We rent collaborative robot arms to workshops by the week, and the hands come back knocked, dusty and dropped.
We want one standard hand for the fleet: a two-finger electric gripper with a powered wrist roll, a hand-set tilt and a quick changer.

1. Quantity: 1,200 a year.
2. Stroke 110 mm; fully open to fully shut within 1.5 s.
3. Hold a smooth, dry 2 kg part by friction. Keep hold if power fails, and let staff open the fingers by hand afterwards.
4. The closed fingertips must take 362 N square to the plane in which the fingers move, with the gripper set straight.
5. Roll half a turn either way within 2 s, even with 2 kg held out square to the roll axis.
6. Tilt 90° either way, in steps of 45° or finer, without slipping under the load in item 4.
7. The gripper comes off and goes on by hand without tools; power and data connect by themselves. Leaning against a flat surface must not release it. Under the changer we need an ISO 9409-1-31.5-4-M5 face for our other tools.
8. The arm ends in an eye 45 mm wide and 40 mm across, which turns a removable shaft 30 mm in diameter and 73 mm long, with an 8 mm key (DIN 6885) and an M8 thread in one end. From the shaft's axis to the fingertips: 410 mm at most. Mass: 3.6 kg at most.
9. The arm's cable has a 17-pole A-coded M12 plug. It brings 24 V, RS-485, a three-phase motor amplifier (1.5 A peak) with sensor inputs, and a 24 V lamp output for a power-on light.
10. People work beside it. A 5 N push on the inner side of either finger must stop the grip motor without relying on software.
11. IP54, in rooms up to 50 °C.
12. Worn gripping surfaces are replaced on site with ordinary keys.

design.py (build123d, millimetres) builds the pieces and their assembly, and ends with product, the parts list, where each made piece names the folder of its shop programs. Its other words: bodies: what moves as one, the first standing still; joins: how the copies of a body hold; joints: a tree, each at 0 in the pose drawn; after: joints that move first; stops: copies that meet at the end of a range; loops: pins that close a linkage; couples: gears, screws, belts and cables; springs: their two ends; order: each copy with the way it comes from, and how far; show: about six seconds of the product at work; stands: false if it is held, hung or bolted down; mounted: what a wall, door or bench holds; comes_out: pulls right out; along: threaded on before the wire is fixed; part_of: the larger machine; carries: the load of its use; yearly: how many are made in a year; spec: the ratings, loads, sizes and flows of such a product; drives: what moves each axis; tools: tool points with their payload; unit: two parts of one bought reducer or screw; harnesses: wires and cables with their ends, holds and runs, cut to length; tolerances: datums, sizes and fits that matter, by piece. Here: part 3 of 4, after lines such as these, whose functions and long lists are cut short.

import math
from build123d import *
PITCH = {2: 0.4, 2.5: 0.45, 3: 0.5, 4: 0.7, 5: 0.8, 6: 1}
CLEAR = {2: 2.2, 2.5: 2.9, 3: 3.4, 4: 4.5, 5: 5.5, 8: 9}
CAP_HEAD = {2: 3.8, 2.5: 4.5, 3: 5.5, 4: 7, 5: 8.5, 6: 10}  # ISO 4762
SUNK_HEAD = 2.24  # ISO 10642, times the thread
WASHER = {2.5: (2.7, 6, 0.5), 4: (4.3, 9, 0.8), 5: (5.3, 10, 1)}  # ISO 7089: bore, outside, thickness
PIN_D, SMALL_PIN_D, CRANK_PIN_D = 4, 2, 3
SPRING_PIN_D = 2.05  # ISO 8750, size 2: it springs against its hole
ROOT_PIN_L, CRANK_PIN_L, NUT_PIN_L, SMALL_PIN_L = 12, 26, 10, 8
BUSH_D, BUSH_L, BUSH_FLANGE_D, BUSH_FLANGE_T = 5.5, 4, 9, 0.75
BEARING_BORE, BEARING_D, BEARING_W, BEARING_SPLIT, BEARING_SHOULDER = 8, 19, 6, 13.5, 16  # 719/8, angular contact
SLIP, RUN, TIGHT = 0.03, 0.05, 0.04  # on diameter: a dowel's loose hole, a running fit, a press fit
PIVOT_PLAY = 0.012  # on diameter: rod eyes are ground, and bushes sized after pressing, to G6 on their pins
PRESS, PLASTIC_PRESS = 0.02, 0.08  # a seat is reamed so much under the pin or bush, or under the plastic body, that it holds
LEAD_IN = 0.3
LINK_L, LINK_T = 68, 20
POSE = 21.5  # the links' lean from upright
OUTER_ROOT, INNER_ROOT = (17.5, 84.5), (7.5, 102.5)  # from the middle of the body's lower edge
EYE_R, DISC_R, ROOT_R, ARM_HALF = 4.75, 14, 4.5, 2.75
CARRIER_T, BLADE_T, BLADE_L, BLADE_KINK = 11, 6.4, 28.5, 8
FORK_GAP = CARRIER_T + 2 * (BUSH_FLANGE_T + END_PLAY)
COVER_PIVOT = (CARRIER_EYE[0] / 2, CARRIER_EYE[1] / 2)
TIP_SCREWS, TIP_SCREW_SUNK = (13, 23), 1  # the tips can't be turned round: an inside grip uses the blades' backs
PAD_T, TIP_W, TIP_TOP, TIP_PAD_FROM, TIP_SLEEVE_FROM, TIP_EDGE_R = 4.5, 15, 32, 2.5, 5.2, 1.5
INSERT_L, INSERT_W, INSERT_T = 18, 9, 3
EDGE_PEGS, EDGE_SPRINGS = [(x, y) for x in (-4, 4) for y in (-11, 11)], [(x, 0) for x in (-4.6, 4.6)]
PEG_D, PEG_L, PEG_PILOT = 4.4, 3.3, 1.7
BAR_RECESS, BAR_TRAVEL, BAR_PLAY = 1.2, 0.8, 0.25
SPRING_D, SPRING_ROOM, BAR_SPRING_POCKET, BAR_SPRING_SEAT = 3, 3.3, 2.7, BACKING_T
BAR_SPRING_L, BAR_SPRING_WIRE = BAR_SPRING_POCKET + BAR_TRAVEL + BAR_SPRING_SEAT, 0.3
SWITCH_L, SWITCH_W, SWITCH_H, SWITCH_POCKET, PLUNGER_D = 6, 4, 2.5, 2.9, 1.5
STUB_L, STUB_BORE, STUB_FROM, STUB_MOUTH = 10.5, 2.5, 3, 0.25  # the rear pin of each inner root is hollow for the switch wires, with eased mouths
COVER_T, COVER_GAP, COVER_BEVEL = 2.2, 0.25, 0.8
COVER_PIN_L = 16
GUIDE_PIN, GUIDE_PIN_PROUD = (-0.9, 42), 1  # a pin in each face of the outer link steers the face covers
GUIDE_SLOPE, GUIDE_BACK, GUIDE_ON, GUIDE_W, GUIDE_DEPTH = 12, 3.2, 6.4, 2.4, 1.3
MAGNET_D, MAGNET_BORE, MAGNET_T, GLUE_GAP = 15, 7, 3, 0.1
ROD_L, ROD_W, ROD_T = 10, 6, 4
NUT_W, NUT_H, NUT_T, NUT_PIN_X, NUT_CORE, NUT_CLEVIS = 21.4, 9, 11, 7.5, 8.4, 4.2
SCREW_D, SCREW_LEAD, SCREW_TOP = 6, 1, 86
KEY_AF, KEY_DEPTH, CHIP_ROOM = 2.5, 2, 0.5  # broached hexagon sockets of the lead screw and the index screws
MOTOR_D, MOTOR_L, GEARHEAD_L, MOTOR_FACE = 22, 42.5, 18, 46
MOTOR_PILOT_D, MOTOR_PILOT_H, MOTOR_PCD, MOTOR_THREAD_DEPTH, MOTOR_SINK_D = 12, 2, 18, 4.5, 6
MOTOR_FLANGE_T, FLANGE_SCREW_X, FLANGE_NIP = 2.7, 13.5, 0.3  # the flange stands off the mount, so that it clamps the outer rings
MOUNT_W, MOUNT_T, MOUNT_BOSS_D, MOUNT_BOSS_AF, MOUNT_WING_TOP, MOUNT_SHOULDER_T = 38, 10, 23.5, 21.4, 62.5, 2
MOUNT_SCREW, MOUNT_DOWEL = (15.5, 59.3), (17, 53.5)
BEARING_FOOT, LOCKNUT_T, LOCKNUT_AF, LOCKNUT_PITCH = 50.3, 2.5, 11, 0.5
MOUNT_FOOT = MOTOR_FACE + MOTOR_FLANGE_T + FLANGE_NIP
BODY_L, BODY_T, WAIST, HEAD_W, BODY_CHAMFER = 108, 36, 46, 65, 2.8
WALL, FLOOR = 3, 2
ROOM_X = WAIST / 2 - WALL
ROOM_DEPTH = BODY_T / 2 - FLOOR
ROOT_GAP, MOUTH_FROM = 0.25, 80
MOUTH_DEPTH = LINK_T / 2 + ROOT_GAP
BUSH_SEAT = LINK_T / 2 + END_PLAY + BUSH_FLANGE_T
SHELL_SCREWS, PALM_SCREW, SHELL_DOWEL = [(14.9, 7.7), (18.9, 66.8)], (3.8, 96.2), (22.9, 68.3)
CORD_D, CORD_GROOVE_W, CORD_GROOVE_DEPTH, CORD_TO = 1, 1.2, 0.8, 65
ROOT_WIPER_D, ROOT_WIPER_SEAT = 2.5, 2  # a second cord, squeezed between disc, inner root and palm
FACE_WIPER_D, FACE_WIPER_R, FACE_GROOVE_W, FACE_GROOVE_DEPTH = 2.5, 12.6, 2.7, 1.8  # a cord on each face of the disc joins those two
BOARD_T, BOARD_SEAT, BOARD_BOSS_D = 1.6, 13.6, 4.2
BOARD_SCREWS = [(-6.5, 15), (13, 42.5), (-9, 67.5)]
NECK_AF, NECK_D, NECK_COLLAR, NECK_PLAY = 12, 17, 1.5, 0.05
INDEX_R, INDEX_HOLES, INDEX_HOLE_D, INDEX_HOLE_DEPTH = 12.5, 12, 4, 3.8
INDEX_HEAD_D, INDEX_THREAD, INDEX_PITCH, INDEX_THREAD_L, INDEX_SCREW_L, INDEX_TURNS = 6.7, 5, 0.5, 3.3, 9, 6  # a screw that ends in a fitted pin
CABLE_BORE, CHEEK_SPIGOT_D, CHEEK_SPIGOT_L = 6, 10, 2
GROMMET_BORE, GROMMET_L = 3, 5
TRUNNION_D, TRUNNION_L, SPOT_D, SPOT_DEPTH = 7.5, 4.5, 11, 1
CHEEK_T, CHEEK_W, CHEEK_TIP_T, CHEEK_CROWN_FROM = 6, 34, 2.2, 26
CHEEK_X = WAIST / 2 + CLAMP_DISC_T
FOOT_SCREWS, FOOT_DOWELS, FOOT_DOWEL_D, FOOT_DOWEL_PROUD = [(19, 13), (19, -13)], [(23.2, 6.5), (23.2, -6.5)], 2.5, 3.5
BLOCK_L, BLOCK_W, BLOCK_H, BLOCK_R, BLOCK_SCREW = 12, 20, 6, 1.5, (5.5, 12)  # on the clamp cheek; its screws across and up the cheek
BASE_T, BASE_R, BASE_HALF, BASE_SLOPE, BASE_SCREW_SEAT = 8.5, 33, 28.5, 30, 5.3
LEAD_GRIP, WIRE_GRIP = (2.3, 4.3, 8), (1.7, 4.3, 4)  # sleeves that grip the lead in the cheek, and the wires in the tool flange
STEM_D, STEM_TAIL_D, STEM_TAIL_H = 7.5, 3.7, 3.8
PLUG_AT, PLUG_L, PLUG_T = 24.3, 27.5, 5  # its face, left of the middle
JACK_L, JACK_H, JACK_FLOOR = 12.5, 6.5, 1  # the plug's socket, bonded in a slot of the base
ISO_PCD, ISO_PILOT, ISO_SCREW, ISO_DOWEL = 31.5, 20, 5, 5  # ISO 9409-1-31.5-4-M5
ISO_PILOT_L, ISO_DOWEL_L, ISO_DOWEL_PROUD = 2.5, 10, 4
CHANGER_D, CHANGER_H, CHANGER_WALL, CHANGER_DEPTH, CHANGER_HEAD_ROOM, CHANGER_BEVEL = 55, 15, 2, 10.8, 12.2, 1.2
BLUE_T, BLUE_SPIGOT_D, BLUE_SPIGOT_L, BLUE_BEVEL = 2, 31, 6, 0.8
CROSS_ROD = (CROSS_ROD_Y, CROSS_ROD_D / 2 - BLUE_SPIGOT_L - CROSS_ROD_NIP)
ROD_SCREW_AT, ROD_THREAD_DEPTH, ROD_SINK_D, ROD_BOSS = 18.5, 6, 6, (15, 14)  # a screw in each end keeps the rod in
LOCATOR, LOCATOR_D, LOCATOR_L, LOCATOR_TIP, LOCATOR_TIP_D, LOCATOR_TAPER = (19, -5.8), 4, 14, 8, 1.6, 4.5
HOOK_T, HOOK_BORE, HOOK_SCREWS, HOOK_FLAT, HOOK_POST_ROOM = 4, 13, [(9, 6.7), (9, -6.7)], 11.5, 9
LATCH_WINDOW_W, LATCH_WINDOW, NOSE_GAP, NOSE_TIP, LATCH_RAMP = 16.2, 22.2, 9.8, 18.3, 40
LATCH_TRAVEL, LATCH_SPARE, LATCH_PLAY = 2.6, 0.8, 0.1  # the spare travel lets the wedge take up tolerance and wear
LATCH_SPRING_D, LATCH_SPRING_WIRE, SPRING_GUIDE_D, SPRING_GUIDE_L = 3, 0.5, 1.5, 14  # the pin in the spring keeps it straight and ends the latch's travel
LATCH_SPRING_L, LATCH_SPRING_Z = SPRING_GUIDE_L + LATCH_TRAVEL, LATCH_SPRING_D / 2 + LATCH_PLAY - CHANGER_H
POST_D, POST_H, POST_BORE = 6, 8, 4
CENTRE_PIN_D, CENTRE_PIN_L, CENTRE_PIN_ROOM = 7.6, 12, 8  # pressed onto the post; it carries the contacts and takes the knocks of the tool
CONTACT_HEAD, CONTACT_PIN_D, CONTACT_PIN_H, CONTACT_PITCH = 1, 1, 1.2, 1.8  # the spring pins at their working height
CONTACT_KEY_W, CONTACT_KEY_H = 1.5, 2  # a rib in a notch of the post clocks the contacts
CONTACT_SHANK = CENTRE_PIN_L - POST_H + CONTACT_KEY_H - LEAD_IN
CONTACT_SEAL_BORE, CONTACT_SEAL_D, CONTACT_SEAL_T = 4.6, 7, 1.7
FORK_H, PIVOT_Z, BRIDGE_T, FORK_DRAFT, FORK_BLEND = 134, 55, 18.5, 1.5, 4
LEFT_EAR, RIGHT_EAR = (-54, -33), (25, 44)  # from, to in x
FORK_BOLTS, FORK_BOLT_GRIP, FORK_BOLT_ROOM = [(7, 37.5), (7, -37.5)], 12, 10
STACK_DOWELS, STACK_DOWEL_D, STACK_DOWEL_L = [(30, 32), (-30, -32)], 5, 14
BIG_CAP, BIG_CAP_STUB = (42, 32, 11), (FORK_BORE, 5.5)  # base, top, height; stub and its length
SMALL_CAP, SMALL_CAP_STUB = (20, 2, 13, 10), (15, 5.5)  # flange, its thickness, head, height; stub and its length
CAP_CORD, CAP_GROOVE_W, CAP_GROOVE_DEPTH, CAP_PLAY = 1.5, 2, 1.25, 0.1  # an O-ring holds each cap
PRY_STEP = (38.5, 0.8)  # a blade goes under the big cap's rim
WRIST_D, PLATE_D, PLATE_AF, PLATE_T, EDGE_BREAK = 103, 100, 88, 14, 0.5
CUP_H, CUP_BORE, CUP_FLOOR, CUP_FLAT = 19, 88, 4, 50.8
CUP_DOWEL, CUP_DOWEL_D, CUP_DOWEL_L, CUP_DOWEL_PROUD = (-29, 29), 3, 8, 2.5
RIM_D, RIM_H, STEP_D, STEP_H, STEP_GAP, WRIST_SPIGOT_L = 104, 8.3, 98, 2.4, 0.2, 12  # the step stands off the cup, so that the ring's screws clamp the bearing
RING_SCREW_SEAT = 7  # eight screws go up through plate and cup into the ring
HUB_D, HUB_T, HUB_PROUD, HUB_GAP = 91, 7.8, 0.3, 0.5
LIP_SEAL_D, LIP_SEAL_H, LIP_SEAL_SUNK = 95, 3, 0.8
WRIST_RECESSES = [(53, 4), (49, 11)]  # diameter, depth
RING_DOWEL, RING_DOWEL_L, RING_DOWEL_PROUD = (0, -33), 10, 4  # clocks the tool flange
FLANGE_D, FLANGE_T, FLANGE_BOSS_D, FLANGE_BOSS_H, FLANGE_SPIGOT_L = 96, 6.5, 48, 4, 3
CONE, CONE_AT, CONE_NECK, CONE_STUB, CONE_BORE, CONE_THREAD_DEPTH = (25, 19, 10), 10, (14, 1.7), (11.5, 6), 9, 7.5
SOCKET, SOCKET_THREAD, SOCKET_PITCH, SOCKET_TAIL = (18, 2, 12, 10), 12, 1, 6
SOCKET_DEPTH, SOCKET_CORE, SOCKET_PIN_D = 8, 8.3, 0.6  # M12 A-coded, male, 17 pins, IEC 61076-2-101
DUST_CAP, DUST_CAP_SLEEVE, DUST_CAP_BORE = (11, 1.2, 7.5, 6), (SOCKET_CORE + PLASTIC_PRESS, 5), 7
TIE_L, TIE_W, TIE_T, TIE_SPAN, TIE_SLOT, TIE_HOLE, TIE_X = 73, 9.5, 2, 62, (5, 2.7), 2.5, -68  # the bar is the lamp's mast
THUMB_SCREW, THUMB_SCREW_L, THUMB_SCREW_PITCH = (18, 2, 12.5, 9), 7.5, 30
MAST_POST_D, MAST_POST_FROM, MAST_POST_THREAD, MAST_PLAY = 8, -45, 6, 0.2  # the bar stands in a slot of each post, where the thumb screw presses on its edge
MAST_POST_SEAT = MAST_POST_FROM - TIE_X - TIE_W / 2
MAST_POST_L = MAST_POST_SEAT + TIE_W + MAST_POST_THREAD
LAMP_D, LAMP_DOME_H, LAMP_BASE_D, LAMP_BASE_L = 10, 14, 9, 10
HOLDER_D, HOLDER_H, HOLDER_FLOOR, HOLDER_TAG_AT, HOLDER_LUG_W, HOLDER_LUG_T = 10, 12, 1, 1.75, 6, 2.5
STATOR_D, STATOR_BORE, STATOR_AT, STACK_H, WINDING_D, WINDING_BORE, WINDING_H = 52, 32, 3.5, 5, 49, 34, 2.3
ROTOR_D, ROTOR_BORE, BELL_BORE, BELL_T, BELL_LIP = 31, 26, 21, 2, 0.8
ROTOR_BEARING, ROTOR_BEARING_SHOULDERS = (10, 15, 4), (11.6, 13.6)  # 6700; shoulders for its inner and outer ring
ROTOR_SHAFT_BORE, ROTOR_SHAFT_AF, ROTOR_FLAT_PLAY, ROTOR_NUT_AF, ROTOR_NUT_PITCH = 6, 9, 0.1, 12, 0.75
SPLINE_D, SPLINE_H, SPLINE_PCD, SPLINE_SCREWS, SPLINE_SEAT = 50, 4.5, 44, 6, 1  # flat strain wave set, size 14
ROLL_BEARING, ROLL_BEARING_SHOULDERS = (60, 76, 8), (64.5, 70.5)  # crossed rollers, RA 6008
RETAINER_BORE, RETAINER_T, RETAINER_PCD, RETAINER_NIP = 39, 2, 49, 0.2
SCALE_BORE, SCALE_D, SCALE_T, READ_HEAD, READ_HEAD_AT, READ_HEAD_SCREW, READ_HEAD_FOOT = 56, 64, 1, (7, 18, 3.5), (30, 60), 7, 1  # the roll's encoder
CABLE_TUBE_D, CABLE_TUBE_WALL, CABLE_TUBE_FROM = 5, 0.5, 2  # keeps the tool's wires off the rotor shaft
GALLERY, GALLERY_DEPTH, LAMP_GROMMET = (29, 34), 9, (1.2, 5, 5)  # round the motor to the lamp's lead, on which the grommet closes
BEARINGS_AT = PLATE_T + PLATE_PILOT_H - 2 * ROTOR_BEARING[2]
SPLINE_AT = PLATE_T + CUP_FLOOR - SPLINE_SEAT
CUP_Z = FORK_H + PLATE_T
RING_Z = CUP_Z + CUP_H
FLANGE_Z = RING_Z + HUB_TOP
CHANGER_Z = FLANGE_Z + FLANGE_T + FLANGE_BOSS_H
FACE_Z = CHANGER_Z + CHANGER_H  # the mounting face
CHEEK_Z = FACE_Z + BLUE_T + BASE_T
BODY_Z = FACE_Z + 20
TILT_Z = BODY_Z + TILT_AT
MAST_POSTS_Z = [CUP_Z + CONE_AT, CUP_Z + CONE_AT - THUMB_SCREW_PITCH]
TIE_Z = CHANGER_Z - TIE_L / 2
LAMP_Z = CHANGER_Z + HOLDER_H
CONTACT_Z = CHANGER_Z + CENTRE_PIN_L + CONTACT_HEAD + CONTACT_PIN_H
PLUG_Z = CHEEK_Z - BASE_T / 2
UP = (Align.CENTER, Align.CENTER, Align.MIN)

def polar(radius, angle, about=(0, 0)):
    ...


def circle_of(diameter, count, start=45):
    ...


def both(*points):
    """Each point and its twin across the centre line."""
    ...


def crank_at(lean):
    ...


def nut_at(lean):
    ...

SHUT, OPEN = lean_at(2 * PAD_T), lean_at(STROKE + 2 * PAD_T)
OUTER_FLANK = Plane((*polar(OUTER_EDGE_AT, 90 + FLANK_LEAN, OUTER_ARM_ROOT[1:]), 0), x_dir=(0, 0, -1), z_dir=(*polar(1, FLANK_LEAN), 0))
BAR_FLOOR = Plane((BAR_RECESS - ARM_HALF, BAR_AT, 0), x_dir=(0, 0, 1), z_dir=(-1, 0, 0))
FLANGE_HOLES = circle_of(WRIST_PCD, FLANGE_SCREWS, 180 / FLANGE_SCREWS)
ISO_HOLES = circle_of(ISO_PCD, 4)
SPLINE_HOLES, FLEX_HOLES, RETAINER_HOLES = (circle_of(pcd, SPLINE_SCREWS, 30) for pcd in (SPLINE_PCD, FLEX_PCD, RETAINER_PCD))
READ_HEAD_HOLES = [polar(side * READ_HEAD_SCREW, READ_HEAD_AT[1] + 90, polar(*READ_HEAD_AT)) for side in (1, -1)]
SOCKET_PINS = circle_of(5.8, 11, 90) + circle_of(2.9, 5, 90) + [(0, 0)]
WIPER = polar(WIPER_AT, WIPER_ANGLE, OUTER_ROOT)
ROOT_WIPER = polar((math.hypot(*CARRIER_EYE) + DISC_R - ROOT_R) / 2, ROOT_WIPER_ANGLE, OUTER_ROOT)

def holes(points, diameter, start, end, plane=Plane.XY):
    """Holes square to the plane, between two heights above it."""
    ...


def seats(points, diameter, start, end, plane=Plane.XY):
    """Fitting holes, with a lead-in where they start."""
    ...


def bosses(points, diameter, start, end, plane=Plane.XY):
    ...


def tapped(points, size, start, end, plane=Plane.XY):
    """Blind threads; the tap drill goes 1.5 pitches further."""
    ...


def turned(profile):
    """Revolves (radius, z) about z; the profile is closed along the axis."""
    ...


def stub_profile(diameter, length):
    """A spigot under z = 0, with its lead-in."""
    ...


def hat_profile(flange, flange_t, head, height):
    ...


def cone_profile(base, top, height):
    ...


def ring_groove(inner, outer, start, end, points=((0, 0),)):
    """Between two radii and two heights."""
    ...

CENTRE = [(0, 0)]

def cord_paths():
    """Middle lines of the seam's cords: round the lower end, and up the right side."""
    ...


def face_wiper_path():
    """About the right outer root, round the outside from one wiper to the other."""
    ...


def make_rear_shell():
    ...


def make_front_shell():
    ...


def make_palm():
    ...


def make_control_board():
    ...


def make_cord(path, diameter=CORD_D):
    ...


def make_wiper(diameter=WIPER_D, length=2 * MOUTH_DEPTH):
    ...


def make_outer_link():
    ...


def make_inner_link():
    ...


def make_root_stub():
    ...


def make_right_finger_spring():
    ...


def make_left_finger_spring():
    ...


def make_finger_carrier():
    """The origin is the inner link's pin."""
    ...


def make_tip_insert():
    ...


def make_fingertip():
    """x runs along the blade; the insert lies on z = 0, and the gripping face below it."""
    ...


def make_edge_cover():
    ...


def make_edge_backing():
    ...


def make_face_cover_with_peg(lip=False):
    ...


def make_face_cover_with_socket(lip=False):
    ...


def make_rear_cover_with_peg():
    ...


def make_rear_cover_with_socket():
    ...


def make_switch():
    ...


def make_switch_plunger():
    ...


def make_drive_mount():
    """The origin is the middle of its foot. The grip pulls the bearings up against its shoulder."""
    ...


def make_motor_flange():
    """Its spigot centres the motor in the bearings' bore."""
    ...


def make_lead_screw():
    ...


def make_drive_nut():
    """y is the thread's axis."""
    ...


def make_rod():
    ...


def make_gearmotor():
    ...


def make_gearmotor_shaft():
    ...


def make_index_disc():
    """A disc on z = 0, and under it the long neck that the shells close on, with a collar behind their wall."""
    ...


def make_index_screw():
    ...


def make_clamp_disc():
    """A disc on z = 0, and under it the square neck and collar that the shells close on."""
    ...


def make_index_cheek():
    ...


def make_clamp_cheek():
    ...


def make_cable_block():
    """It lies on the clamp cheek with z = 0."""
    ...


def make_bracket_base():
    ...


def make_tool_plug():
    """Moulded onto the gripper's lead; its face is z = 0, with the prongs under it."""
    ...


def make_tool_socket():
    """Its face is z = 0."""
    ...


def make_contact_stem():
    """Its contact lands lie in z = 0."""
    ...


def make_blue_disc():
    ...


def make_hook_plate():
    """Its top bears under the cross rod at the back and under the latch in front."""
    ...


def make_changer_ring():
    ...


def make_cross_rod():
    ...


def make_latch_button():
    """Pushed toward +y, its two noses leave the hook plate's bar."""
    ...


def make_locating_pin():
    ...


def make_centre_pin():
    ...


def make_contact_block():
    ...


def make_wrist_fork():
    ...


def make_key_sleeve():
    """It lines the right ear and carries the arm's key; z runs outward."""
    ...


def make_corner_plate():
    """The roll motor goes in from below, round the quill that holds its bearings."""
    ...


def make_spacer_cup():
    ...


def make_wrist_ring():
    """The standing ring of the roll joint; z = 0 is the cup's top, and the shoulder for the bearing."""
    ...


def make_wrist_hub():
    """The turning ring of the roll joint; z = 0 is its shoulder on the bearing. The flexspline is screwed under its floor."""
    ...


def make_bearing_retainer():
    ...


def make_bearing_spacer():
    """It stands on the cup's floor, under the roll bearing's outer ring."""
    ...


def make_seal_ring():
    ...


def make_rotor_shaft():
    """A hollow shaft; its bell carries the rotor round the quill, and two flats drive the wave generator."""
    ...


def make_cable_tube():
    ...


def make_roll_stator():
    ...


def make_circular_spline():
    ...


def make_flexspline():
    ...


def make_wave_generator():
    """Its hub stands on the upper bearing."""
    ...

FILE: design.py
def make_read_head():
    width, length, height = READ_HEAD
    with BuildPart() as head:
        Box(width, length, READ_HEAD_FOOT, align=UP)
        Box(width, length / 2, height, align=UP)
        holes([(0, side * READ_HEAD_SCREW) for side in (1, -1)], CLEAR[2], 0, height)
    return head.part


def flange_profile():
    face, rim, boss, post = FLANGE_T + FLANGE_BOSS_H, FLANGE_D / 2, FLANGE_BOSS_D / 2, (POST_D + TIGHT) / 2
    return stub_profile(WRIST_RECESSES[0][0] - RUN, FLANGE_SPIGOT_L) + [
        (rim - LEAD_IN, 0), (rim, LEAD_IN), (rim, FLANGE_T - LEAD_IN), (rim - LEAD_IN, FLANGE_T), (boss, FLANGE_T), (boss, face - LEAD_IN), (boss - LEAD_IN, face),
        (post, face), (post, face + POST_H - LEAD_IN), (post - LEAD_IN, face + POST_H)]


def make_tool_flange():
    """The boss is the ISO 9409-1-31.5-4-M5 face."""
    face = FLANGE_T + FLANGE_BOSS_H
    with BuildPart() as flange:
        turned(flange_profile())
        ring_groove(CENTRE_PIN_D / 2, ISO_PILOT / 2, face, face - ISO_PILOT_L - 0.5)
        holes(CENTRE, POST_BORE, face + POST_H, -FLANGE_SPIGOT_L)
        with Locations((0, 0, face + POST_H)):
            Box(POST_D, CONTACT_KEY_W, CONTACT_KEY_H, align=(Align.MIN, Align.CENTER, Align.MAX), mode=Mode.SUBTRACT)
        seats([RING_DOWEL], PIN_D + RUN, 0, RING_DOWEL_PROUD + 0.8)
        tapped(ISO_HOLES, ISO_SCREW, face, face - 9.5)
        seats([(ISO_PCD / 2, 0)], ISO_DOWEL, face, face + ISO_DOWEL_PROUD - ISO_DOWEL_L - 1)
        holes(FLANGE_HOLES, CLEAR[4], 0, FLANGE_T)
    return flange.part


def cap_stub(bore, length):
    return stub_profile(bore - CAP_PLAY, length)


def cap_groove(bore, length):
    ring_groove(bore / 2 - CAP_GROOVE_DEPTH, bore / 2, -(length + CAP_GROOVE_W) / 2, -(length - CAP_GROOVE_W) / 2)


def big_cap_profile():
    (base, top, height), (step, gap) = BIG_CAP, PRY_STEP
    return cap_stub(*BIG_CAP_STUB) + [(step / 2, 0), (step / 2, gap)] + [(r, z + gap) for r, z in cone_profile(base, top, height - gap)]


def small_cap_profile():
    return cap_stub(*SMALL_CAP_STUB) + hat_profile(*SMALL_CAP)


def socket_cone_profile():
    neck, gap = CONE_NECK
    return stub_profile(CONE_STUB[0] + TIGHT, CONE_STUB[1]) + [(neck / 2, 0), (neck / 2, gap)] + [(r, z + gap) for r, z in cone_profile(*CONE)]


def thumb_screw_profile():
    return [(1.5, -THUMB_SCREW_L), (2, 0.5 - THUMB_SCREW_L), (2, 0)] + hat_profile(*THUMB_SCREW)


def make_big_pivot_cap():
    with BuildPart() as cap:
        turned(big_cap_profile())
        cap_groove(*BIG_CAP_STUB)
    return cap.part


def make_small_pivot_cap():
    with BuildPart() as cap:
        turned(small_cap_profile())
        cap_groove(*SMALL_CAP_STUB)
    return cap.part


def make_socket_cone():
    top = CONE_NECK[1] + CONE[2]
    with BuildPart() as cone:
        turned(socket_cone_profile())
        seats(CENTRE, CONE_BORE, -CONE_STUB[1], top)
        holes(CENTRE, SOCKET_THREAD - SOCKET_PITCH, top, top - CONE_THREAD_DEPTH - 1.5 * SOCKET_PITCH)
        holes(CENTRE, SOCKET_THREAD, top, top - CONE_THREAD_DEPTH)
    return cone.part


def make_socket():
    top, floor = SOCKET[3], SOCKET[3] - SOCKET_DEPTH
    with BuildPart() as socket:
        turned(stub_profile(SOCKET_THREAD, SOCKET_TAIL) + hat_profile(*SOCKET))
        holes(CENTRE, SOCKET_CORE, floor, top)
        bosses(SOCKET_PINS, SOCKET_PIN_D, floor, top - 2)
    return socket.part


def make_dust_cap():
    with BuildPart() as cap:
        turned(stub_profile(*DUST_CAP_SLEEVE) + hat_profile(*DUST_CAP))
        holes(CENTRE, DUST_CAP_BORE, 0, -DUST_CAP_SLEEVE[1])
    return cap.part


def make_signal_lamp():
    """Its dome stands on z = 0, with the base under it."""
    with BuildPart() as lamp:
        turned(stub_profile(LAMP_BASE_D, LAMP_BASE_L) + [(LAMP_D / 2, 0), (LAMP_D / 2, LAMP_DOME_H)])
        fillet(lamp.edges().sort_by(Axis.Z)[-1], LAMP_D / 3)
    return lamp.part


def make_lamp_holder():
    """It stands on the bar's end, with its tapped lug behind the upper slot."""
    drop = (TIE_L - TIE_SPAN) / 2
    with BuildPart() as holder:
        Cylinder(HOLDER_D / 2, HOLDER_H, align=UP)
        holes(CENTRE, LAMP_BASE_D - PRESS, HOLDER_H, HOLDER_FLOOR)
        with Locations((0, TIE_T / 2)):
            Box(HOLDER_LUG_W, HOLDER_LUG_T, drop + HOLDER_LUG_W / 2, align=(Align.CENTER, Align.MIN, Align.MAX))
        holes([(0, -drop)], 2.5, 0, -HOLDER_D, Plane.XZ)
    return holder.part


def make_mast_post():
    """z runs outward from its pressed end."""
    with BuildPart() as post:
        Cylinder((MAST_POST_D + TIGHT) / 2, MAST_POST_L, align=UP)
        chamfer(post.edges().filter_by(GeomType.CIRCLE), EDGE_BREAK)
        tapped(CENTRE, 4, MAST_POST_L, MAST_POST_L - THUMB_SCREW_L)
        with Locations((0, 0, MAST_POST_SEAT)):
            Box(TIE_T + MAST_PLAY, 2 * MAST_POST_D, TIE_W + MAST_PLAY, align=UP, mode=Mode.SUBTRACT)
    return post.part


def make_tie_bar():
    with BuildPart() as bar:
        with BuildSketch():
            RectangleRounded(TIE_L, TIE_W, 0.5)
            with GridLocations(TIE_SPAN, 0, 2, 1):
                SlotOverall(*TIE_SLOT, mode=Mode.SUBTRACT)
            Circle(TIE_HOLE / 2, mode=Mode.SUBTRACT)
        extrude(amount=TIE_T)
    return bar.part


def make_thumb_screw():
    with BuildPart() as screw:
        turned(thumb_screw_profile())
    return screw.part


# ================================================================ standard parts
def hex_socket(size, top, depth, at=(0, 0)):
    with BuildSketch(mode=Mode.PRIVATE) as key:
        RegularPolygon(size / 2, 6, major_radius=False)
    extrude(Pos(*at, top) * key.sketch, -depth, mode=Mode.SUBTRACT)


def broached_socket(top):
    """A key's socket in a turned piece; the drill goes on for the broach's chips."""
    hex_socket(KEY_AF + RUN, top, KEY_DEPTH)
    holes(CENTRE, KEY_AF, top, top - KEY_DEPTH - CHIP_ROOM)


def make_cap_screw(size, length):
    head = CAP_HEAD[size] / 2
    with BuildPart() as screw:
        turned(stub_profile(size, length) + [(head, 0), (head, 0.9 * size), (head - 0.1 * size, size)])
        hex_socket(0.8 * size, size, 0.55 * size)
    return screw.part


def make_sunk_screw(size, length):
    head = SUNK_HEAD * size / 2
    with BuildPart() as screw:
        turned(stub_profile(size, length)[:2] + [(size / 2, size / 2 - head), (head, 0)])
        hex_socket(0.62 * size, 0, 0.44 * size)
    return screw.part


def make_tapping_screw():
    with BuildPart() as screw:
        turned([(0.2, -5), (1.1, -3.2), (1.1, 0), (2.1, 0), (2.1, 1.1), (1.4, 1.8)])
        hex_socket(1.5, 1.8, 1)
    return screw.part


def make_locknut(size=BEARING_BORE, flats=LOCKNUT_AF):
    with BuildPart() as nut:
        with BuildSketch():
            RegularPolygon(flats / 2, 6, major_radius=False)
        extrude(amount=LOCKNUT_T)
        Cone(flats / 2 + LOCKNUT_T, flats / 2 - 0.1, LOCKNUT_T, align=UP, mode=Mode.INTERSECT)
        holes(CENTRE, size, 0, LOCKNUT_T)
    return nut.part


def make_dowel(diameter, length):
    with BuildPart() as dowel:
        Cylinder(diameter / 2, length, align=UP)
        chamfer(dowel.edges().filter_by(GeomType.CIRCLE), diameter / 10)
    return dowel.part


def make_ring(bore, outside, height):
    with BuildPart() as ring:
        Cylinder(outside / 2, height, align=UP)
        holes(CENTRE, bore, 0, height)
    return ring.part


def bearing_rings(bore, outside, width):
    """The outer and the inner ring."""
    middle = (bore + outside) / 2
    return make_ring(middle + 0.1, outside, width), make_ring(bore, middle, width)


def make_cover_spring():
    return make_ring(SPRING_D - 2 * BAR_SPRING_WIRE, SPRING_D, BAR_SPRING_L)


def make_latch_spring():
    return make_ring(LATCH_SPRING_D - 2 * LATCH_SPRING_WIRE, LATCH_SPRING_D, LATCH_SPRING_L)


def make_cap_ring(bore):
    """The O-ring of a cap for this bore."""
    with BuildPart() as ring:
        Torus(bore / 2 - CAP_GROOVE_DEPTH + CAP_CORD / 2, CAP_CORD / 2)
    return ring.part


def make_bush():
    with BuildPart() as bush:
        turned(stub_profile(BUSH_D, BUSH_L - BUSH_FLANGE_T) + [(BUSH_FLANGE_D / 2, 0), (BUSH_FLANGE_D / 2, BUSH_FLANGE_T)])
        holes(CENTRE, PIN_D + PIVOT_PLAY, -BUSH_L, BUSH_L)
    return bush.part


# ================================================================ places
# BODY has x to the right, y up the body and z toward the viewer; the left finger is the right one turned half round.
BODY = Pos(0, 0, BODY_Z) * Rot(90, 0, 0)
SIDES = [BODY, Rot(0, 0, 180) * BODY]
FLIP = Rot(0, 180, 0)
FACES = [Location(), FLIP]
OUTER = [side * Pos(*OUTER_ROOT) * Rot(0, 0, -POSE) for side in SIDES]
INNER = [side * Pos(*INNER_ROOT) * Rot(0, 0, -POSE) for side in SIDES]
CARRIER = [link * Pos(0, LINK_L) * Rot(0, 0, POSE) for link in INNER]
COVER = [carrier * Pos(*COVER_PIVOT) * Rot(0, 0, -POSE) for carrier in CARRIER]
TIP = [carrier * Plane.YZ.offset(-EYE_R - INSERT_T).location for carrier in CARRIER]
BAR = [link * BAR_FLOOR.location for link in INNER]
NUT_AT = nut_at(POSE)
ROD_LEAN = math.degrees(math.asin((crank_at(POSE)[0] - NUT_PIN_X) / ROD_L))
ROD = [side * Pos(NUT_PIN_X, NUT_AT) * Rot(0, 0, -ROD_LEAN) for side in SIDES]
TO_RIGHT, TO_LEFT = Plane.YZ.location, Rot(0, 0, 180) * Plane.YZ.location
MOTOR = Pos(0, 0, BODY_Z + MOTOR_FACE)
SPINDLE = Pos(0, 0, BODY_Z + BEARING_FOOT)
COILS = [BODY * Pos(*root) for root in both(OUTER_ROOT)]
FACE = Pos(0, 0, FACE_Z)
CONE_PLACE = Pos(CUP_FLAT, 0, CUP_Z + CONE_AT) * TO_RIGHT
SOCKET_PLACE = CONE_PLACE * Pos(0, 0, CONE_NECK[1] + CONE[2])
ROLL, GEAR, RING = Pos(0, 0, FORK_H), Pos(0, 0, FORK_H + SPLINE_AT), Pos(0, 0, RING_Z)
READ_HEAD_PLACE = Rot(0, 0, READ_HEAD_AT[1]) * Pos(READ_HEAD_AT[0], 0, CUP_Z + CUP_FLOOR)
PLUG = Pos(-PLUG_AT, 0, PLUG_Z) * TO_LEFT
LEAD_GRIP_PLACE, WIRE_GRIP_PLACE = Pos(LEAD_IN - CHEEK_X - CHEEK_T, 0, TILT_Z) * TO_RIGHT, Pos(0, 0, FLANGE_Z + 2)
BLOCK = Pos(CHEEK_X + CHEEK_T, 0, CHEEK_Z + BLOCK_SCREW[1]) * TO_RIGHT
LATCH_SPRING = FACE * Pos(0, -LATCH_WINDOW, LATCH_SPRING_Z) * Rot(-90, 0, 0)
BIG_CAP_PLACE, SMALL_CAP_PLACE = Pos(RIGHT_EAR[1], 0, PIVOT_Z) * TO_RIGHT, Pos(LEFT_EAR[0], 0, PIVOT_Z) * TO_LEFT
INDEX_SCREWS = [Pos(-CHEEK_X - CHEEK_T, y, TILT_Z) * TO_LEFT for y in (-INDEX_R, INDEX_R)]

if __name__ == "__main__":
    outer_link, inner_link, carrier, fingertip, tip_insert = make_outer_link(), make_inner_link(), make_finger_carrier(), make_fingertip(), make_tip_insert()
    edge_cover, edge_backing, root_pin, mast_post = make_edge_cover(), make_edge_backing(), make_dowel(PIN_D, ROOT_PIN_L), make_mast_post()
    bush, root_stub, rod, wiper, thumb_screw, index_screw = make_bush(), make_root_stub(), make_rod(), make_wiper(), make_thumb_screw(), make_index_screw()
    face_wiper, small_pin = make_cord(face_wiper_path(), FACE_WIPER_D), make_dowel(SMALL_PIN_D, SMALL_PIN_L)
    switch, plunger, bar_spring, bar_screw = make_switch(), make_switch_plunger(), make_cover_spring(), make_tapping_screw()
    lower_cord, side_cord = (make_cord(path) for path in cord_paths())
    bearings = [SPINDLE, SPINDLE * Pos(0, 0, BEARING_W)]
    rotor_bearings, roll_bearing = [ROLL * Pos(0, 0, BEARINGS_AT + k * ROTOR_BEARING[2]) for k in (0, 1)], RING * Pos(0, 0, -ROLL_BEARING[2])
    edge_covers = [place * OUTER_FLANK.location for place in OUTER] + [place * Pos(0, 0, BAR_TRAVEL) for place in BAR]

    assembly = Compound(children=[
        Location() * make_wrist_fork(),  # Wrist fork-1
        Pos(RIGHT_EAR[0], 0, PIVOT_Z) * TO_RIGHT * make_key_sleeve(),  # Key sleeve-1
        BIG_CAP_PLACE * make_big_pivot_cap(),  # Big pivot cap-1
        BIG_CAP_PLACE * Pos(0, 0, -BIG_CAP_STUB[1] / 2) * make_cap_ring(BIG_CAP_STUB[0]),  # Big cap O-ring-1
        SMALL_CAP_PLACE * make_small_pivot_cap(),  # Small pivot cap-1
        SMALL_CAP_PLACE * Pos(0, 0, -SMALL_CAP_STUB[1] / 2) * make_cap_ring(SMALL_CAP_STUB[0]),  # Small cap O-ring-1
        *[ROLL * Pos(x, y, -STACK_DOWEL_L / 2) * make_dowel(STACK_DOWEL_D, STACK_DOWEL_L) for x, y in STACK_DOWELS],  # Wrist dowel
        *[ROLL * Pos(x, y, -FORK_BOLT_GRIP) * FLIP * make_cap_screw(5, 20) for x, y in both(*FORK_BOLTS)],  # Wrist bolt
        ROLL * make_corner_plate(),  # Corner plate-1
        ROLL * Pos(0, 0, STATOR_AT) * make_roll_stator(),  # Roll stator-1
        ROLL * Pos(0, 0, STATOR_AT) * make_ring(ROTOR_BORE, ROTOR_D, STACK_H),  # Roll rotor-1
        ROLL * make_rotor_shaft(),  # Rotor shaft-1
        *[place * bearing_rings(*ROTOR_BEARING)[0] for place in rotor_bearings],  # Rotor bearing outer ring
        *[place * bearing_rings(*ROTOR_BEARING)[1] for place in rotor_bearings],  # Rotor bearing inner ring
        GEAR * make_wave_generator(),  # Wave generator-1
        GEAR * Pos(0, 0, SPLINE_H) * make_locknut(ROTOR_BEARING[0], ROTOR_NUT_AF),  # Rotor nut-1
        GEAR * make_circular_spline(),  # Circular spline-1
        GEAR * make_flexspline(),  # Flexspline-1
        *[Pos(x, y, CUP_Z) * FLIP * make_sunk_screw(3, 8) for x, y in SPLINE_HOLES],  # Spline screw
        *[RING * Pos(x, y) * make_cap_screw(3, 8) for x, y in FLEX_HOLES],  # Flexspline screw
        Pos(*CUP_DOWEL, CUP_Z + CUP_DOWEL_PROUD - CUP_DOWEL_L) * make_dowel(CUP_DOWEL_D, CUP_DOWEL_L),  # Cup dowel-1
        Pos(0, 0, CUP_Z) * make_spacer_cup(),  # Spacer cup-1
        CONE_PLACE * make_socket_cone(),  # Socket cone-1
        SOCKET_PLACE * make_socket(),  # Supply socket-1
        SOCKET_PLACE * Pos(0, 0, SOCKET[3]) * make_dust_cap(),  # Dust cap-1
        READ_HEAD_PLACE * make_read_head(),  # Roll encoder-1
        *[Pos(x, y, CUP_Z + CUP_FLOOR + READ_HEAD_FOOT) * make_cap_screw(2, 4) for x, y in READ_HEAD_HOLES],  # Encoder screw
        Pos(0, 0, CUP_Z + CUP_FLOOR) * make_bearing_spacer(),  # Bearing spacer-1
        roll_bearing * bearing_rings(*ROLL_BEARING)[0],  # Roll bearing outer ring-1
        roll_bearing * bearing_rings(*ROLL_BEARING)[1],  # Roll bearing inner ring-1
        roll_bearing * FLIP * make_bearing_retainer(),  # Bearing retainer-1
        *[roll_bearing * Pos(x, y, -RETAINER_T) * FLIP * make_sunk_screw(2.5, 6) for x, y in RETAINER_HOLES],  # Retainer screw
        roll_bearing * Pos(0, 0, -RETAINER_T - SCALE_T) * make_ring(SCALE_BORE, SCALE_D, SCALE_T),  # Encoder ring-1
        RING * Pos(0, 0, STEP_H / 2) * make_seal_ring(),  # Seal ring-1
        RING * make_wrist_ring(),  # Wrist ring-1
        *[ROLL * Pos(x, y, RING_SCREW_SEAT) * FLIP * make_cap_screw(3, 20) for x, y in FLANGE_HOLES],  # Ring screw
        RING * Pos(0, 0, STEP_H + RIM_H - LIP_SEAL_SUNK - LIP_SEAL_H) * make_ring(HUB_D, LIP_SEAL_D + PLASTIC_PRESS, LIP_SEAL_H),  # Lip seal-1
        RING * make_wrist_hub(),  # Wrist hub-1
        ROLL * Pos(0, 0, CABLE_TUBE_FROM) * make_cable_tube(),  # Cable tube-1
        Pos(*RING_DOWEL, FLANGE_Z + RING_DOWEL_PROUD - RING_DOWEL_L) * make_dowel(PIN_D, RING_DOWEL_L),  # Ring dowel-1
        Pos(0, 0, FLANGE_Z) * make_tool_flange(),  # Tool flange-1
        *[Pos(x, y, FLANGE_Z + FLANGE_T) * make_ring(*WASHER[4]) for x, y in FLANGE_HOLES],  # Flange washer
        *[Pos(x, y, FLANGE_Z + FLANGE_T + WASHER[4][2]) * make_cap_screw(4, 14) for x, y in FLANGE_HOLES],  # Flange screw
        *[Pos(MAST_POST_FROM, 0, z) * TO_LEFT * mast_post for z in MAST_POSTS_Z],  # Mast post
        Plane((TIE_X, 0, TIE_Z), x_dir=(0, 0, 1), z_dir=(0, 1, 0)).offset(-TIE_T / 2).location * make_tie_bar(),  # Tie bar-1
        *[Pos(TIE_X - TIE_W / 2 - THUMB_SCREW_L, 0, z) * TO_LEFT * thumb_screw for z in MAST_POSTS_Z],  # Thumb screw
        Pos(TIE_X, 0, CHANGER_Z) * make_lamp_holder(),  # Lamp holder-1
        Pos(TIE_X, -TIE_T / 2, TIE_Z + TIE_SPAN / 2) * Rot(90, 0, 0) * make_cap_screw(2.5, 5),  # Holder screw-1
        Pos(TIE_X, 0, LAMP_Z) * make_signal_lamp(),  # Signal lamp-1
        ROLL * Pos(-PLATE_AF / 2, 0, GALLERY_DEPTH / 2) * TO_RIGHT * make_ring(LAMP_GROMMET[0], LAMP_GROMMET[1] + 0.3, LAMP_GROMMET[2]),  # Lamp grommet-1
        Pos(0, 0, CHANGER_Z) * make_centre_pin(),  # Centre pin-1
        WIRE_GRIP_PLACE * make_ring(*WIRE_GRIP),  # Flange grommet-1
        Pos(0, 0, CHANGER_Z + CENTRE_PIN_L) * make_contact_block(),  # Contact block-1
        Pos(0, 0, CONTACT_Z - CONTACT_PIN_H) * make_ring(CONTACT_SEAL_BORE, CONTACT_SEAL_D, CONTACT_SEAL_T),  # Contact seal-1
        Pos(ISO_PCD / 2, 0, CHANGER_Z + ISO_DOWEL_PROUD - ISO_DOWEL_L) * make_dowel(ISO_DOWEL, ISO_DOWEL_L),  # Flange dowel-1
        FACE * make_changer_ring(),  # Changer ring-1
        *[FACE * Pos(x, y, -CHANGER_DEPTH) * make_sunk_screw(ISO_SCREW, 12) for x, y in ISO_HOLES],  # Changer screw
        FACE * Pos(0, *CROSS_ROD) * TO_RIGHT * make_cross_rod(),  # Cross rod-1
        *[FACE * Pos(0, *CROSS_ROD) * end * Pos(0, 0, ROD_SCREW_AT) * make_sunk_screw(2, 6) for end in (TO_LEFT, TO_RIGHT)],  # Cross rod screw
        FACE * make_latch_button(),  # Latch button-1
        LATCH_SPRING * make_latch_spring(),  # Latch spring-1
        LATCH_SPRING * Pos(0, 0, LATCH_TRAVEL) * make_dowel(SPRING_GUIDE_D, SPRING_GUIDE_L),  # Latch guide pin-1
        FACE * make_hook_plate(),  # Hook plate-1
        *[FACE * Pos(x, y, -BLUE_SPIGOT_L - HOOK_T) * FLIP * make_sunk_screw(3, 18) for x, y in both(*HOOK_SCREWS)],  # Hook screw
        FACE * make_blue_disc(),  # Blue disc-1
        *[FACE * Pos(x, y, -LOCATOR_TIP) * make_locating_pin() for x, y in both(LOCATOR)],  # Locating pin
        FACE * Pos(0, 0, BLUE_T) * make_bracket_base(),  # Bracket base-1
        Pos(0, 0, CONTACT_Z) * make_contact_stem(),  # Contact stem-1
        PLUG * make_tool_socket(),  # Tool socket-1
        PLUG * make_tool_plug(),  # Tool plug-1
        Pos(0, 0, CHEEK_Z) * make_clamp_cheek(),  # Clamp cheek-1
        Pos(0, 0, CHEEK_Z) * Rot(0, 0, 180) * make_index_cheek(),  # Index cheek-1
        LEAD_GRIP_PLACE * make_ring(*LEAD_GRIP),  # Cheek grommet-1
        *[Pos(x, y, CHEEK_Z + FOOT_DOWEL_PROUD - SMALL_PIN_L) * make_dowel(FOOT_DOWEL_D, SMALL_PIN_L) for x, y in both(*FOOT_DOWELS)],  # Cheek dowel
        *[FACE * Pos(x, y, BLUE_T + BASE_SCREW_SEAT) * FLIP * make_cap_screw(4, 8) for x, y in both(*FOOT_SCREWS)],  # Cheek screw
        BLOCK * make_cable_block(),  # Cable block-1
        *[BLOCK * Pos(x, y, BLOCK_L) * make_sunk_screw(2, 16) for x, y in both((BLOCK_SCREW[0], 0))],  # Block screw
        Pos(WAIST / 2, 0, TILT_Z) * TO_RIGHT * make_clamp_disc(),  # Clamp disc-1
        Pos(-WAIST / 2, 0, TILT_Z) * TO_LEFT * make_index_disc(),  # Index disc-1
        Pos(NECK_COLLAR - ROOM_X, 0, TILT_Z) * TO_LEFT * make_ring(GROMMET_BORE, CABLE_BORE + 0.3, GROMMET_L),  # Grommet-1
        Pos(CHEEK_X + CHEEK_T - SPOT_DEPTH, 0, TILT_Z) * TO_RIGHT * make_ring(*WASHER[5]),  # Tilt washer-1

        Pos(CHEEK_X + CHEEK_T - SPOT_DEPTH + WASHER[5][2], 0, TILT_Z) * TO_RIGHT * make_cap_screw(5, 12),  # Tilt screw-1
        *[place * index_screw for place in INDEX_SCREWS],  # Index screw
        BODY * make_rear_shell(),  # Rear shell-1
        SIDES[1] * make_front_shell(),  # Front shell-1
        *[side * Pos(x, y, -BUSH_SEAT) * bush for side in SIDES for x, y in both(OUTER_ROOT, INNER_ROOT)],  # Root bush
        *[BODY * Pos(x, y, z - SMALL_PIN_L / 2) * small_pin for at, z in ((SHELL_DOWEL, 0), (MOUNT_DOWEL, -MOUNT_T / 2)) for x, y in both(at)],  # Shell dowel
        *[BODY * Pos(x, y, 2.5 - BODY_T / 2) * FLIP * make_cap_screw(2.5, 20) for x, y in both(*SHELL_SCREWS)],  # Shell screw
        *[BODY * Pos(x, y, 3 - BODY_T / 2) * FLIP * make_cap_screw(3, 30) for x, y in both(PALM_SCREW)],  # Palm screw
        BODY * make_palm(),  # Palm-1
        Pos(0, 0, BODY_Z + BODY_L) * make_ring(*WASHER[4]),  # Palm washer-1
        Pos(0, 0, BODY_Z + BODY_L + WASHER[4][2]) * make_cap_screw(4, 6),  # Palm cap screw-1
        BODY * Pos(0, 0, -CORD_GROOVE_DEPTH / 2) * lower_cord,  # Lower seal cord-1
        *[BODY * Pos(x, 0, -CORD_GROOVE_DEPTH / 2) * side_cord for x in (0, WALL - WAIST)],  # Side seal cord
        *[side * Pos(*WIPER) * wiper for side in SIDES],  # Wiper
        *[side * Pos(*ROOT_WIPER) * make_wiper(ROOT_WIPER_D, 2 * (MOUTH_DEPTH + ROOT_WIPER_SEAT)) for side in SIDES],  # Root wiper
        *[side * Pos(*OUTER_ROOT, z * (LINK_T + ROOT_GAP + FACE_GROOVE_DEPTH) / 2) * face_wiper for side in SIDES for z in (1, -1)],  # Face wiper
        BODY * Pos(0, 0, -BOARD_SEAT) * make_control_board(),  # Control board-1
        *[BODY * Pos(x, y, BOARD_T - BOARD_SEAT) * make_cap_screw(2, 4) for x, y in BOARD_SCREWS],  # Board screw
        Pos(0, 0, BODY_Z + MOUNT_FOOT) * make_drive_mount(),  # Drive mount-1
        *[BODY * Pos(x, y, MOUNT_T / 2) * make_cap_screw(3, 16) for x, y in both(MOUNT_SCREW)],  # Mount screw
        *[place * make_ring(BEARING_SPLIT + 0.1, BEARING_D, BEARING_W) for place in bearings],  # Bearing outer ring
        *[place * make_ring(BEARING_BORE, BEARING_SPLIT, BEARING_W) for place in bearings],  # Bearing inner ring
        SPINDLE * make_lead_screw(),  # Lead screw-1
        SPINDLE * Pos(0, 0, 2 * BEARING_W) * make_locknut(),  # Locknut-1
        MOTOR * make_gearmotor(),  # Gearmotor-1
        MOTOR * make_gearmotor_shaft(),  # Gearmotor shaft-1
        MOTOR * make_motor_flange(),  # Motor flange-1
        *[MOTOR * Pos(x, y, MOTOR_FLANGE_T - LEAD_IN) * make_sunk_screw(2, 6) for x, y in circle_of(MOTOR_PCD, 4)],  # Motor screw
        *[MOTOR * Pos(x, y) * FLIP * make_cap_screw(2.5, 8) for x, y in both((FLANGE_SCREW_X, 0))],  # Motor flange screw
        BODY * Pos(0, NUT_AT) * make_drive_nut(),  # Drive nut-1
        *[place * rod for place in ROD],  # Rod
        *[place * Pos(0, 0, -NUT_PIN_L / 2) * make_dowel(CRANK_PIN_D, NUT_PIN_L) for place in ROD],  # Nut pin
        *[BODY * Pos(x, y, ROOM_DEPTH - LEAD_IN - CRANK_PIN_L) * make_dowel(CRANK_PIN_D, CRANK_PIN_L) for x, y in both(crank_at(POSE))],  # Crank pin
        COILS[0] * make_right_finger_spring(),  # Right finger spring-1
        COILS[1] * make_left_finger_spring(),  # Left finger spring-1
        *[place * outer_link for place in OUTER],  # Outer link
        *[place * Pos(0, 0, STUB_FROM) * root_pin for place in [link * face for link in OUTER for face in FACES] + [link * face for link, face in zip(INNER, FACES)]],  # Root pin
        OUTER[0] * Pos(0, 0, GLUE_GAP - LINK_T / 2) * make_ring(MAGNET_BORE, MAGNET_D, MAGNET_T),  # Encoder magnet-1
        *[place * inner_link for place in INNER],  # Inner link
        *[link * face * FLIP * Pos(0, 0, STUB_FROM) * root_stub for link, face in zip(INNER, FACES)],  # Root stub
        *[place * edge_cover for place in edge_covers],  # Edge cover
        *[place * edge_backing for place in edge_covers],  # Edge backing
        *[place * Pos(0, 0, -SWITCH_POCKET) * switch for place in BAR],  # Safety switch
        *[place * Pos(0, 0, -SWITCH_POCKET) * plunger for place in BAR],  # Safety switch plunger
        *[place * Pos(x, y, -BAR_SPRING_POCKET) * bar_spring for place in BAR for x, y in EDGE_SPRINGS],  # Cover spring
        *[place * Pos(x, y, BAR_TRAVEL - PEG_L) * FLIP * make_ring(*WASHER[2.5]) for place in BAR for x, y in EDGE_PEGS],  # Cover washer
        *[place * Pos(x, y, BAR_TRAVEL - PEG_L - WASHER[2.5][2]) * FLIP * bar_screw for place in BAR for x, y in EDGE_PEGS],  # Cover screw
        *[link[k] * Pos(0, LINK_L) * face * Pos(0, 0, -FORK_GAP / 2) * bush for k in (0, 1) for link in (OUTER, INNER) for face in FACES],  # Eye bush
        *[link[k] * Pos(0, LINK_L, -LINK_T / 2) * make_dowel(PIN_D, LINK_T) for k in (0, 1) for link in (OUTER, INNER)],  # Carrier pin
        *[place * carrier for place in CARRIER],  # Finger carrier
        *[place * fingertip for place in TIP],  # Fingertip
        *[place * tip_insert for place in TIP],  # Tip insert
        *[place * Pos(x, 0, INSERT_T + BLADE_T - TIP_SCREW_SUNK) * make_sunk_screw(2.5, 8) for place in TIP for x in TIP_SCREWS],  # Tip screw
        *[place * Pos(0, 0, -COVER_PIN_L / 2) * make_dowel(SMALL_PIN_D, COVER_PIN_L) for place in COVER],  # Cover pin
        *[place * Pos(*GUIDE_PIN) * face * Pos(0, 0, LINK_T / 2 + GUIDE_PIN_PROUD - SMALL_PIN_L) * make_dowel(SPRING_PIN_D, SMALL_PIN_L) for place in OUTER for face in FACES],  # Guide pin
        COVER[0] * Pos(0, 0, LINK_T / 2 + COVER_GAP) * make_face_cover_with_peg(),  # Face cover with peg-1
        COVER[1] * FLIP * Pos(0, 0, LINK_T / 2 + COVER_GAP) * make_face_cover_with_socket(),  # Face cover with socket-1
        COVER[1] * Pos(0, 0, LINK_T / 2 + COVER_GAP) * make_rear_cover_with_peg(),  # Rear cover with peg-1
        COVER[0] * FLIP * Pos(0, 0, LINK_T / 2 + COVER_GAP) * make_rear_cover_with_socket(),  # Rear cover with socket-1
    ])


# ================================================================ product
def copies(name, *numbers):
    return [f"{name}-{k}" for k in numbers]


def every(name, count):
    return copies(name, *range(1, count + 1))


def point(place, *at):
    return [round(v, 4) for v in (place * Pos(*at or (0, 0, 0))).position]


def way(place, *along):
    return [round(b - a, 4) for a, b in zip(point(place), point(place, *along))]


def made(folder, material, finish, **more):
    return {"folder": folder, "material": material, "finish": finish, **more}


def unit(name, material, finish, grams, **more):
    return {"bought": name, "material": material, "finish": finish, "grams": grams, **more}


def stainless(name):
    return {"bought": name, "finish": "stainless steel"}


def thread(male, size, start, end, pitch=None):
    return {"male": male, "d": size, "pitch": pitch or PITCH[size], "from": list(start), "to": list(end)}


def dowel(diameter, length):
    return unit(f"hardened dowel pin {diameter} m6 x {length}, steel, ISO 8734", "hardened steel, 60 HRC", "ground steel", round(0.0061 * diameter**2 * length, 2))


def put(names, direction=None, travel=30, **more):
    return {"put": [names] if isinstance(names, str) else names, **({"from": direction, "travel": travel} if direction else {}), **more}


def hinge(name, on, moves, at, axis, **more):
    return {"name": name, "type": "hinge", "on": on, "moves": moves, "at": at, "axis": axis, **more}


AL, HARD_AL, STAINLESS, SHEET, HARD_STEEL = "aluminium 6061-T6", "aluminium 7075-T6", "stainless steel 303", "stainless steel 304", "stainless steel 420"
SATIN, POLISHED, STEEL, BLACK = "anodised aluminium", "polished aluminium", "stainless steel", "black plastic"
GEARMOTOR = "brushless planetary gear motor 22 x 42.5, 24 V 12 W, 20:1, 525 rpm idle, 0.22 N m rated, 0.5 N m peak at 1.55 A, with Hall sensors as encoder"
BEARING = "angular contact ball bearing 719/8 AC P4, 8 x 19 x 6, 25 degrees, matched back to back, 1.5 kN static thrust"
SWITCH = "ultra-miniature snap switch 6 x 4 x 2.5, normally closed, 1 N, 30 V 0.1 A, with leads"
ROLL_MOTOR = "frameless brushless motor 52 x 9.6, 24 V 17 W, N42SH, 2400 rpm idle, 0.08 N m rated, 0.135 N m peak at 1.5 A, with Hall sensors"
ROLL_GEAR = "strain wave gear component set, flat cup type, size 14, 100:1, 5.4 N m rated, 19 N m peak"
ROLLER_RING = "crossed roller bearing RA 6008, 60 x 76 x 8, sealed, 8.7 kN static"
SMALL_BEARING = "deep groove ball bearing 6700-2RS, 10 x 15 x 4"
LAMP = "LED lamp BA9s, 10 x 24, 24 V AC/DC 15 mA, green plastic dome"
GREEN = "#2f9c6e plastic"
BUSH = unit("flanged wrapped bronze bush 4 x 5.5 x 4, flange 9", "bronze", "brass", 0.6)
RIGHT, LEFT, BACK, FRONT, ABOVE, BELOW = [1, 0, 0], [-1, 0, 0], [0, 1, 0], [0, -1, 0], [0, 0, 1], [0, 0, -1]
GENERAL = "ISO 2768-mK"
HANDS = ["right", "left"]
FINGER_SPRINGS = [f"{hand.title()} finger spring-1" for hand in HANDS]
NUT_RANGE = [nut_at(lean) - NUT_AT for lean in (SHUT, OPEN)]
SCREW_RANGE = [360 * travel / SCREW_LEAD for travel in NUT_RANGE]
UNLOCKED = {f"index screw {k}": 360 * INDEX_TURNS for k in (1, 2)}
PEG_COVERS, SOCKET_COVERS = ["Face cover with peg-1", "Rear cover with peg-1"], ["Rear cover with socket-1", "Face cover with socket-1"]
SOCKET_BACK = SOCKET_PLACE * Pos(0, 0, -SOCKET_TAIL)
CONTACT_BACK = Pos(0, 0, CHANGER_Z + CENTRE_PIN_L - CONTACT_SHANK)
TOOL_PAIR = point(ROLL, GALLERY[0] + 2, 0, 0)
PLUG_BACK, JACK_BACK, STEM_SIDE = (PLUG * Pos(0, 0, z) for z in (PLUG_L, -JACK_L, STEM_D / 2 - PLUG_AT))
# Net, colour and amps. The inlet's 17 pins count down these four lists in turn, and each unit's pins down its own.
BUS = [("VIN", "brown", 0.6), ("GND", "blue", 0.6), ("RS485_A", "white", 0.03), ("RS485_B", "black", 0.03)]
ROLL_WIRES = [("ROLL_U", "red", 0.9), ("ROLL_V", "yellow", 0.9), ("ROLL_W", "orange", 0.9), ("HALL_5V", "pink", 0.02), ("HALL_0V", "grey", 0.02),
              ("ROLL_HALL_1", "green", 0.002), ("ROLL_HALL_2", "violet", 0.002), ("ROLL_HALL_3", "white", 0.002)]
ENCODER_WIRES = [("ANGLE_5V", "red", 0.15), ("ANGLE_0V", "black", 0.15), ("ROLL_ANGLE", "green", 0.002)]
LAMP_WIRES = [("PILOT", "black", 0.015), ("PILOT_0V", "black", 0.015)]
INLET = [(end, pin, *wire) for end, wires in (("tool", BUS), ("stator", ROLL_WIRES), ("encoder", ENCODER_WIRES), ("lamp", LAMP_WIRES)) for pin, wire in enumerate(wires, 1)]
PAD_MIDDLE = [point(place, sum(TIP_SCREWS) / 2, 0, INSERT_T - PAD_T) for place in TIP]


def bar_copies(name, k):
    return every(name, (k + 1) * len(EDGE_PEGS))[-len(EDGE_PEGS):]


def finger_bodies(k):
    hand, n, pair = HANDS[k], k + 1, (2 * k + 1, 2 * k + 2)
    return {
        f"{hand} rod": [f"Rod-{n}"],
        f"{hand} outer link": [f"Outer link-{n}", *copies("Root pin", *pair), f"Crank pin-{n}", *copies("Guide pin", *pair), f"Edge cover-{n}", f"Edge backing-{n}",
                               *copies("Eye bush", 4 * k + 1, 4 * k + 2), *every("Encoder magnet", 1 - k)],
        f"{hand} inner link": [f"Inner link-{n}", f"Safety switch-{n}", f"Root stub-{n}", f"Root pin-{n + 4}", *copies("Cover spring", *pair), *copies("Eye bush", 4 * k + 3, 4 * k + 4)],
        f"{hand} safety bar": [f"Edge cover-{n + 2}", f"Edge backing-{n + 2}", f"Safety switch plunger-{n}", *bar_copies("Cover washer", k), *bar_copies("Cover screw", k)],
        f"{hand} finger": [f"Finger carrier-{n}", f"Fingertip-{n}", f"Tip insert-{n}", *copies("Tip screw", *pair), *copies("Carrier pin", *pair)],
        f"{hand} face covers": [PEG_COVERS[k], SOCKET_COVERS[k], f"Cover pin-{n}"],
    }


def finger_joins(k):
    n, pair, outer, inner = k + 1, (2 * k + 1, 2 * k + 2), f"Outer link-{k + 1}", f"Inner link-{k + 1}"
    return [
        *[[name, outer, "press"] for name in (*copies("Root pin", *pair), f"Crank pin-{n}", *copies("Guide pin", *pair), *copies("Eye bush", 4 * k + 1, 4 * k + 2))],
        *[[name, inner, "press"] for name in [f"Root stub-{n}", f"Root pin-{n + 4}"] + copies("Eye bush", 4 * k + 3, 4 * k + 4)],
        *[[name, f"Finger carrier-{n}", "press"] for name in copies("Carrier pin", *pair)],
        [f"Nut pin-{n}", "Drive nut-1", "press"], [f"Safety switch-{n}", inner, "glue"], [f"Edge backing-{n}", outer, "glue"], [f"Fingertip-{n}", f"Tip insert-{n}", "overmould"],
        *[[f"Edge cover-{m}", f"Edge backing-{m}", "glue"] for m in (n, n + 2)],
        [f"Cover pin-{n}", PEG_COVERS[k], "press"], [f"Cover pin-{n}", SOCKET_COVERS[k], "press"], [PEG_COVERS[k], SOCKET_COVERS[k], "press"],
    ]


def finger_joints(k):
    hand, axis = HANDS[k], (BACK, FRONT)[k]
    return [
        hinge(f"{hand} rod", "nut", f"{hand} rod", point(ROD[k]), axis),
        hinge(f"{hand} outer root", "body", f"{hand} outer link", point(OUTER[k]), axis),
        hinge(f"{hand} inner root", "body", f"{hand} inner link", point(INNER[k]), axis),
        hinge(f"{hand} finger", f"{hand} outer link", f"{hand} finger", point(OUTER[k], 0, LINK_L), axis),
        hinge(f"{hand} cover pivot", f"{hand} finger", f"{hand} face covers", point(COVER[k]), axis),
        {"name": f"{hand} safety bar", "type": "slide", "on": f"{hand} inner link", "moves": f"{hand} safety bar", "at": point(BAR[k]), "axis": way(BAR[k], 0, 0, -1), "range": [0, BAR_TRAVEL]},
    ]


def finger_loops(k):
    hand = HANDS[k]
    return [
        {"between": [f"{hand} rod", f"{hand} outer link"], "at": point(ROD[k], 0, ROD_L), "axis": BACK},
        {"between": [f"{hand} inner link", f"{hand} finger"], "at": point(CARRIER[k]), "axis": BACK},
        {"between": [f"{hand} face covers", f"{hand} outer link"], "type": "slot", "at": point(OUTER[k], *GUIDE_PIN), "axis": BACK, "along": way(COVER[k], *polar(1, 90 - GUIDE_SLOPE))},
    ]
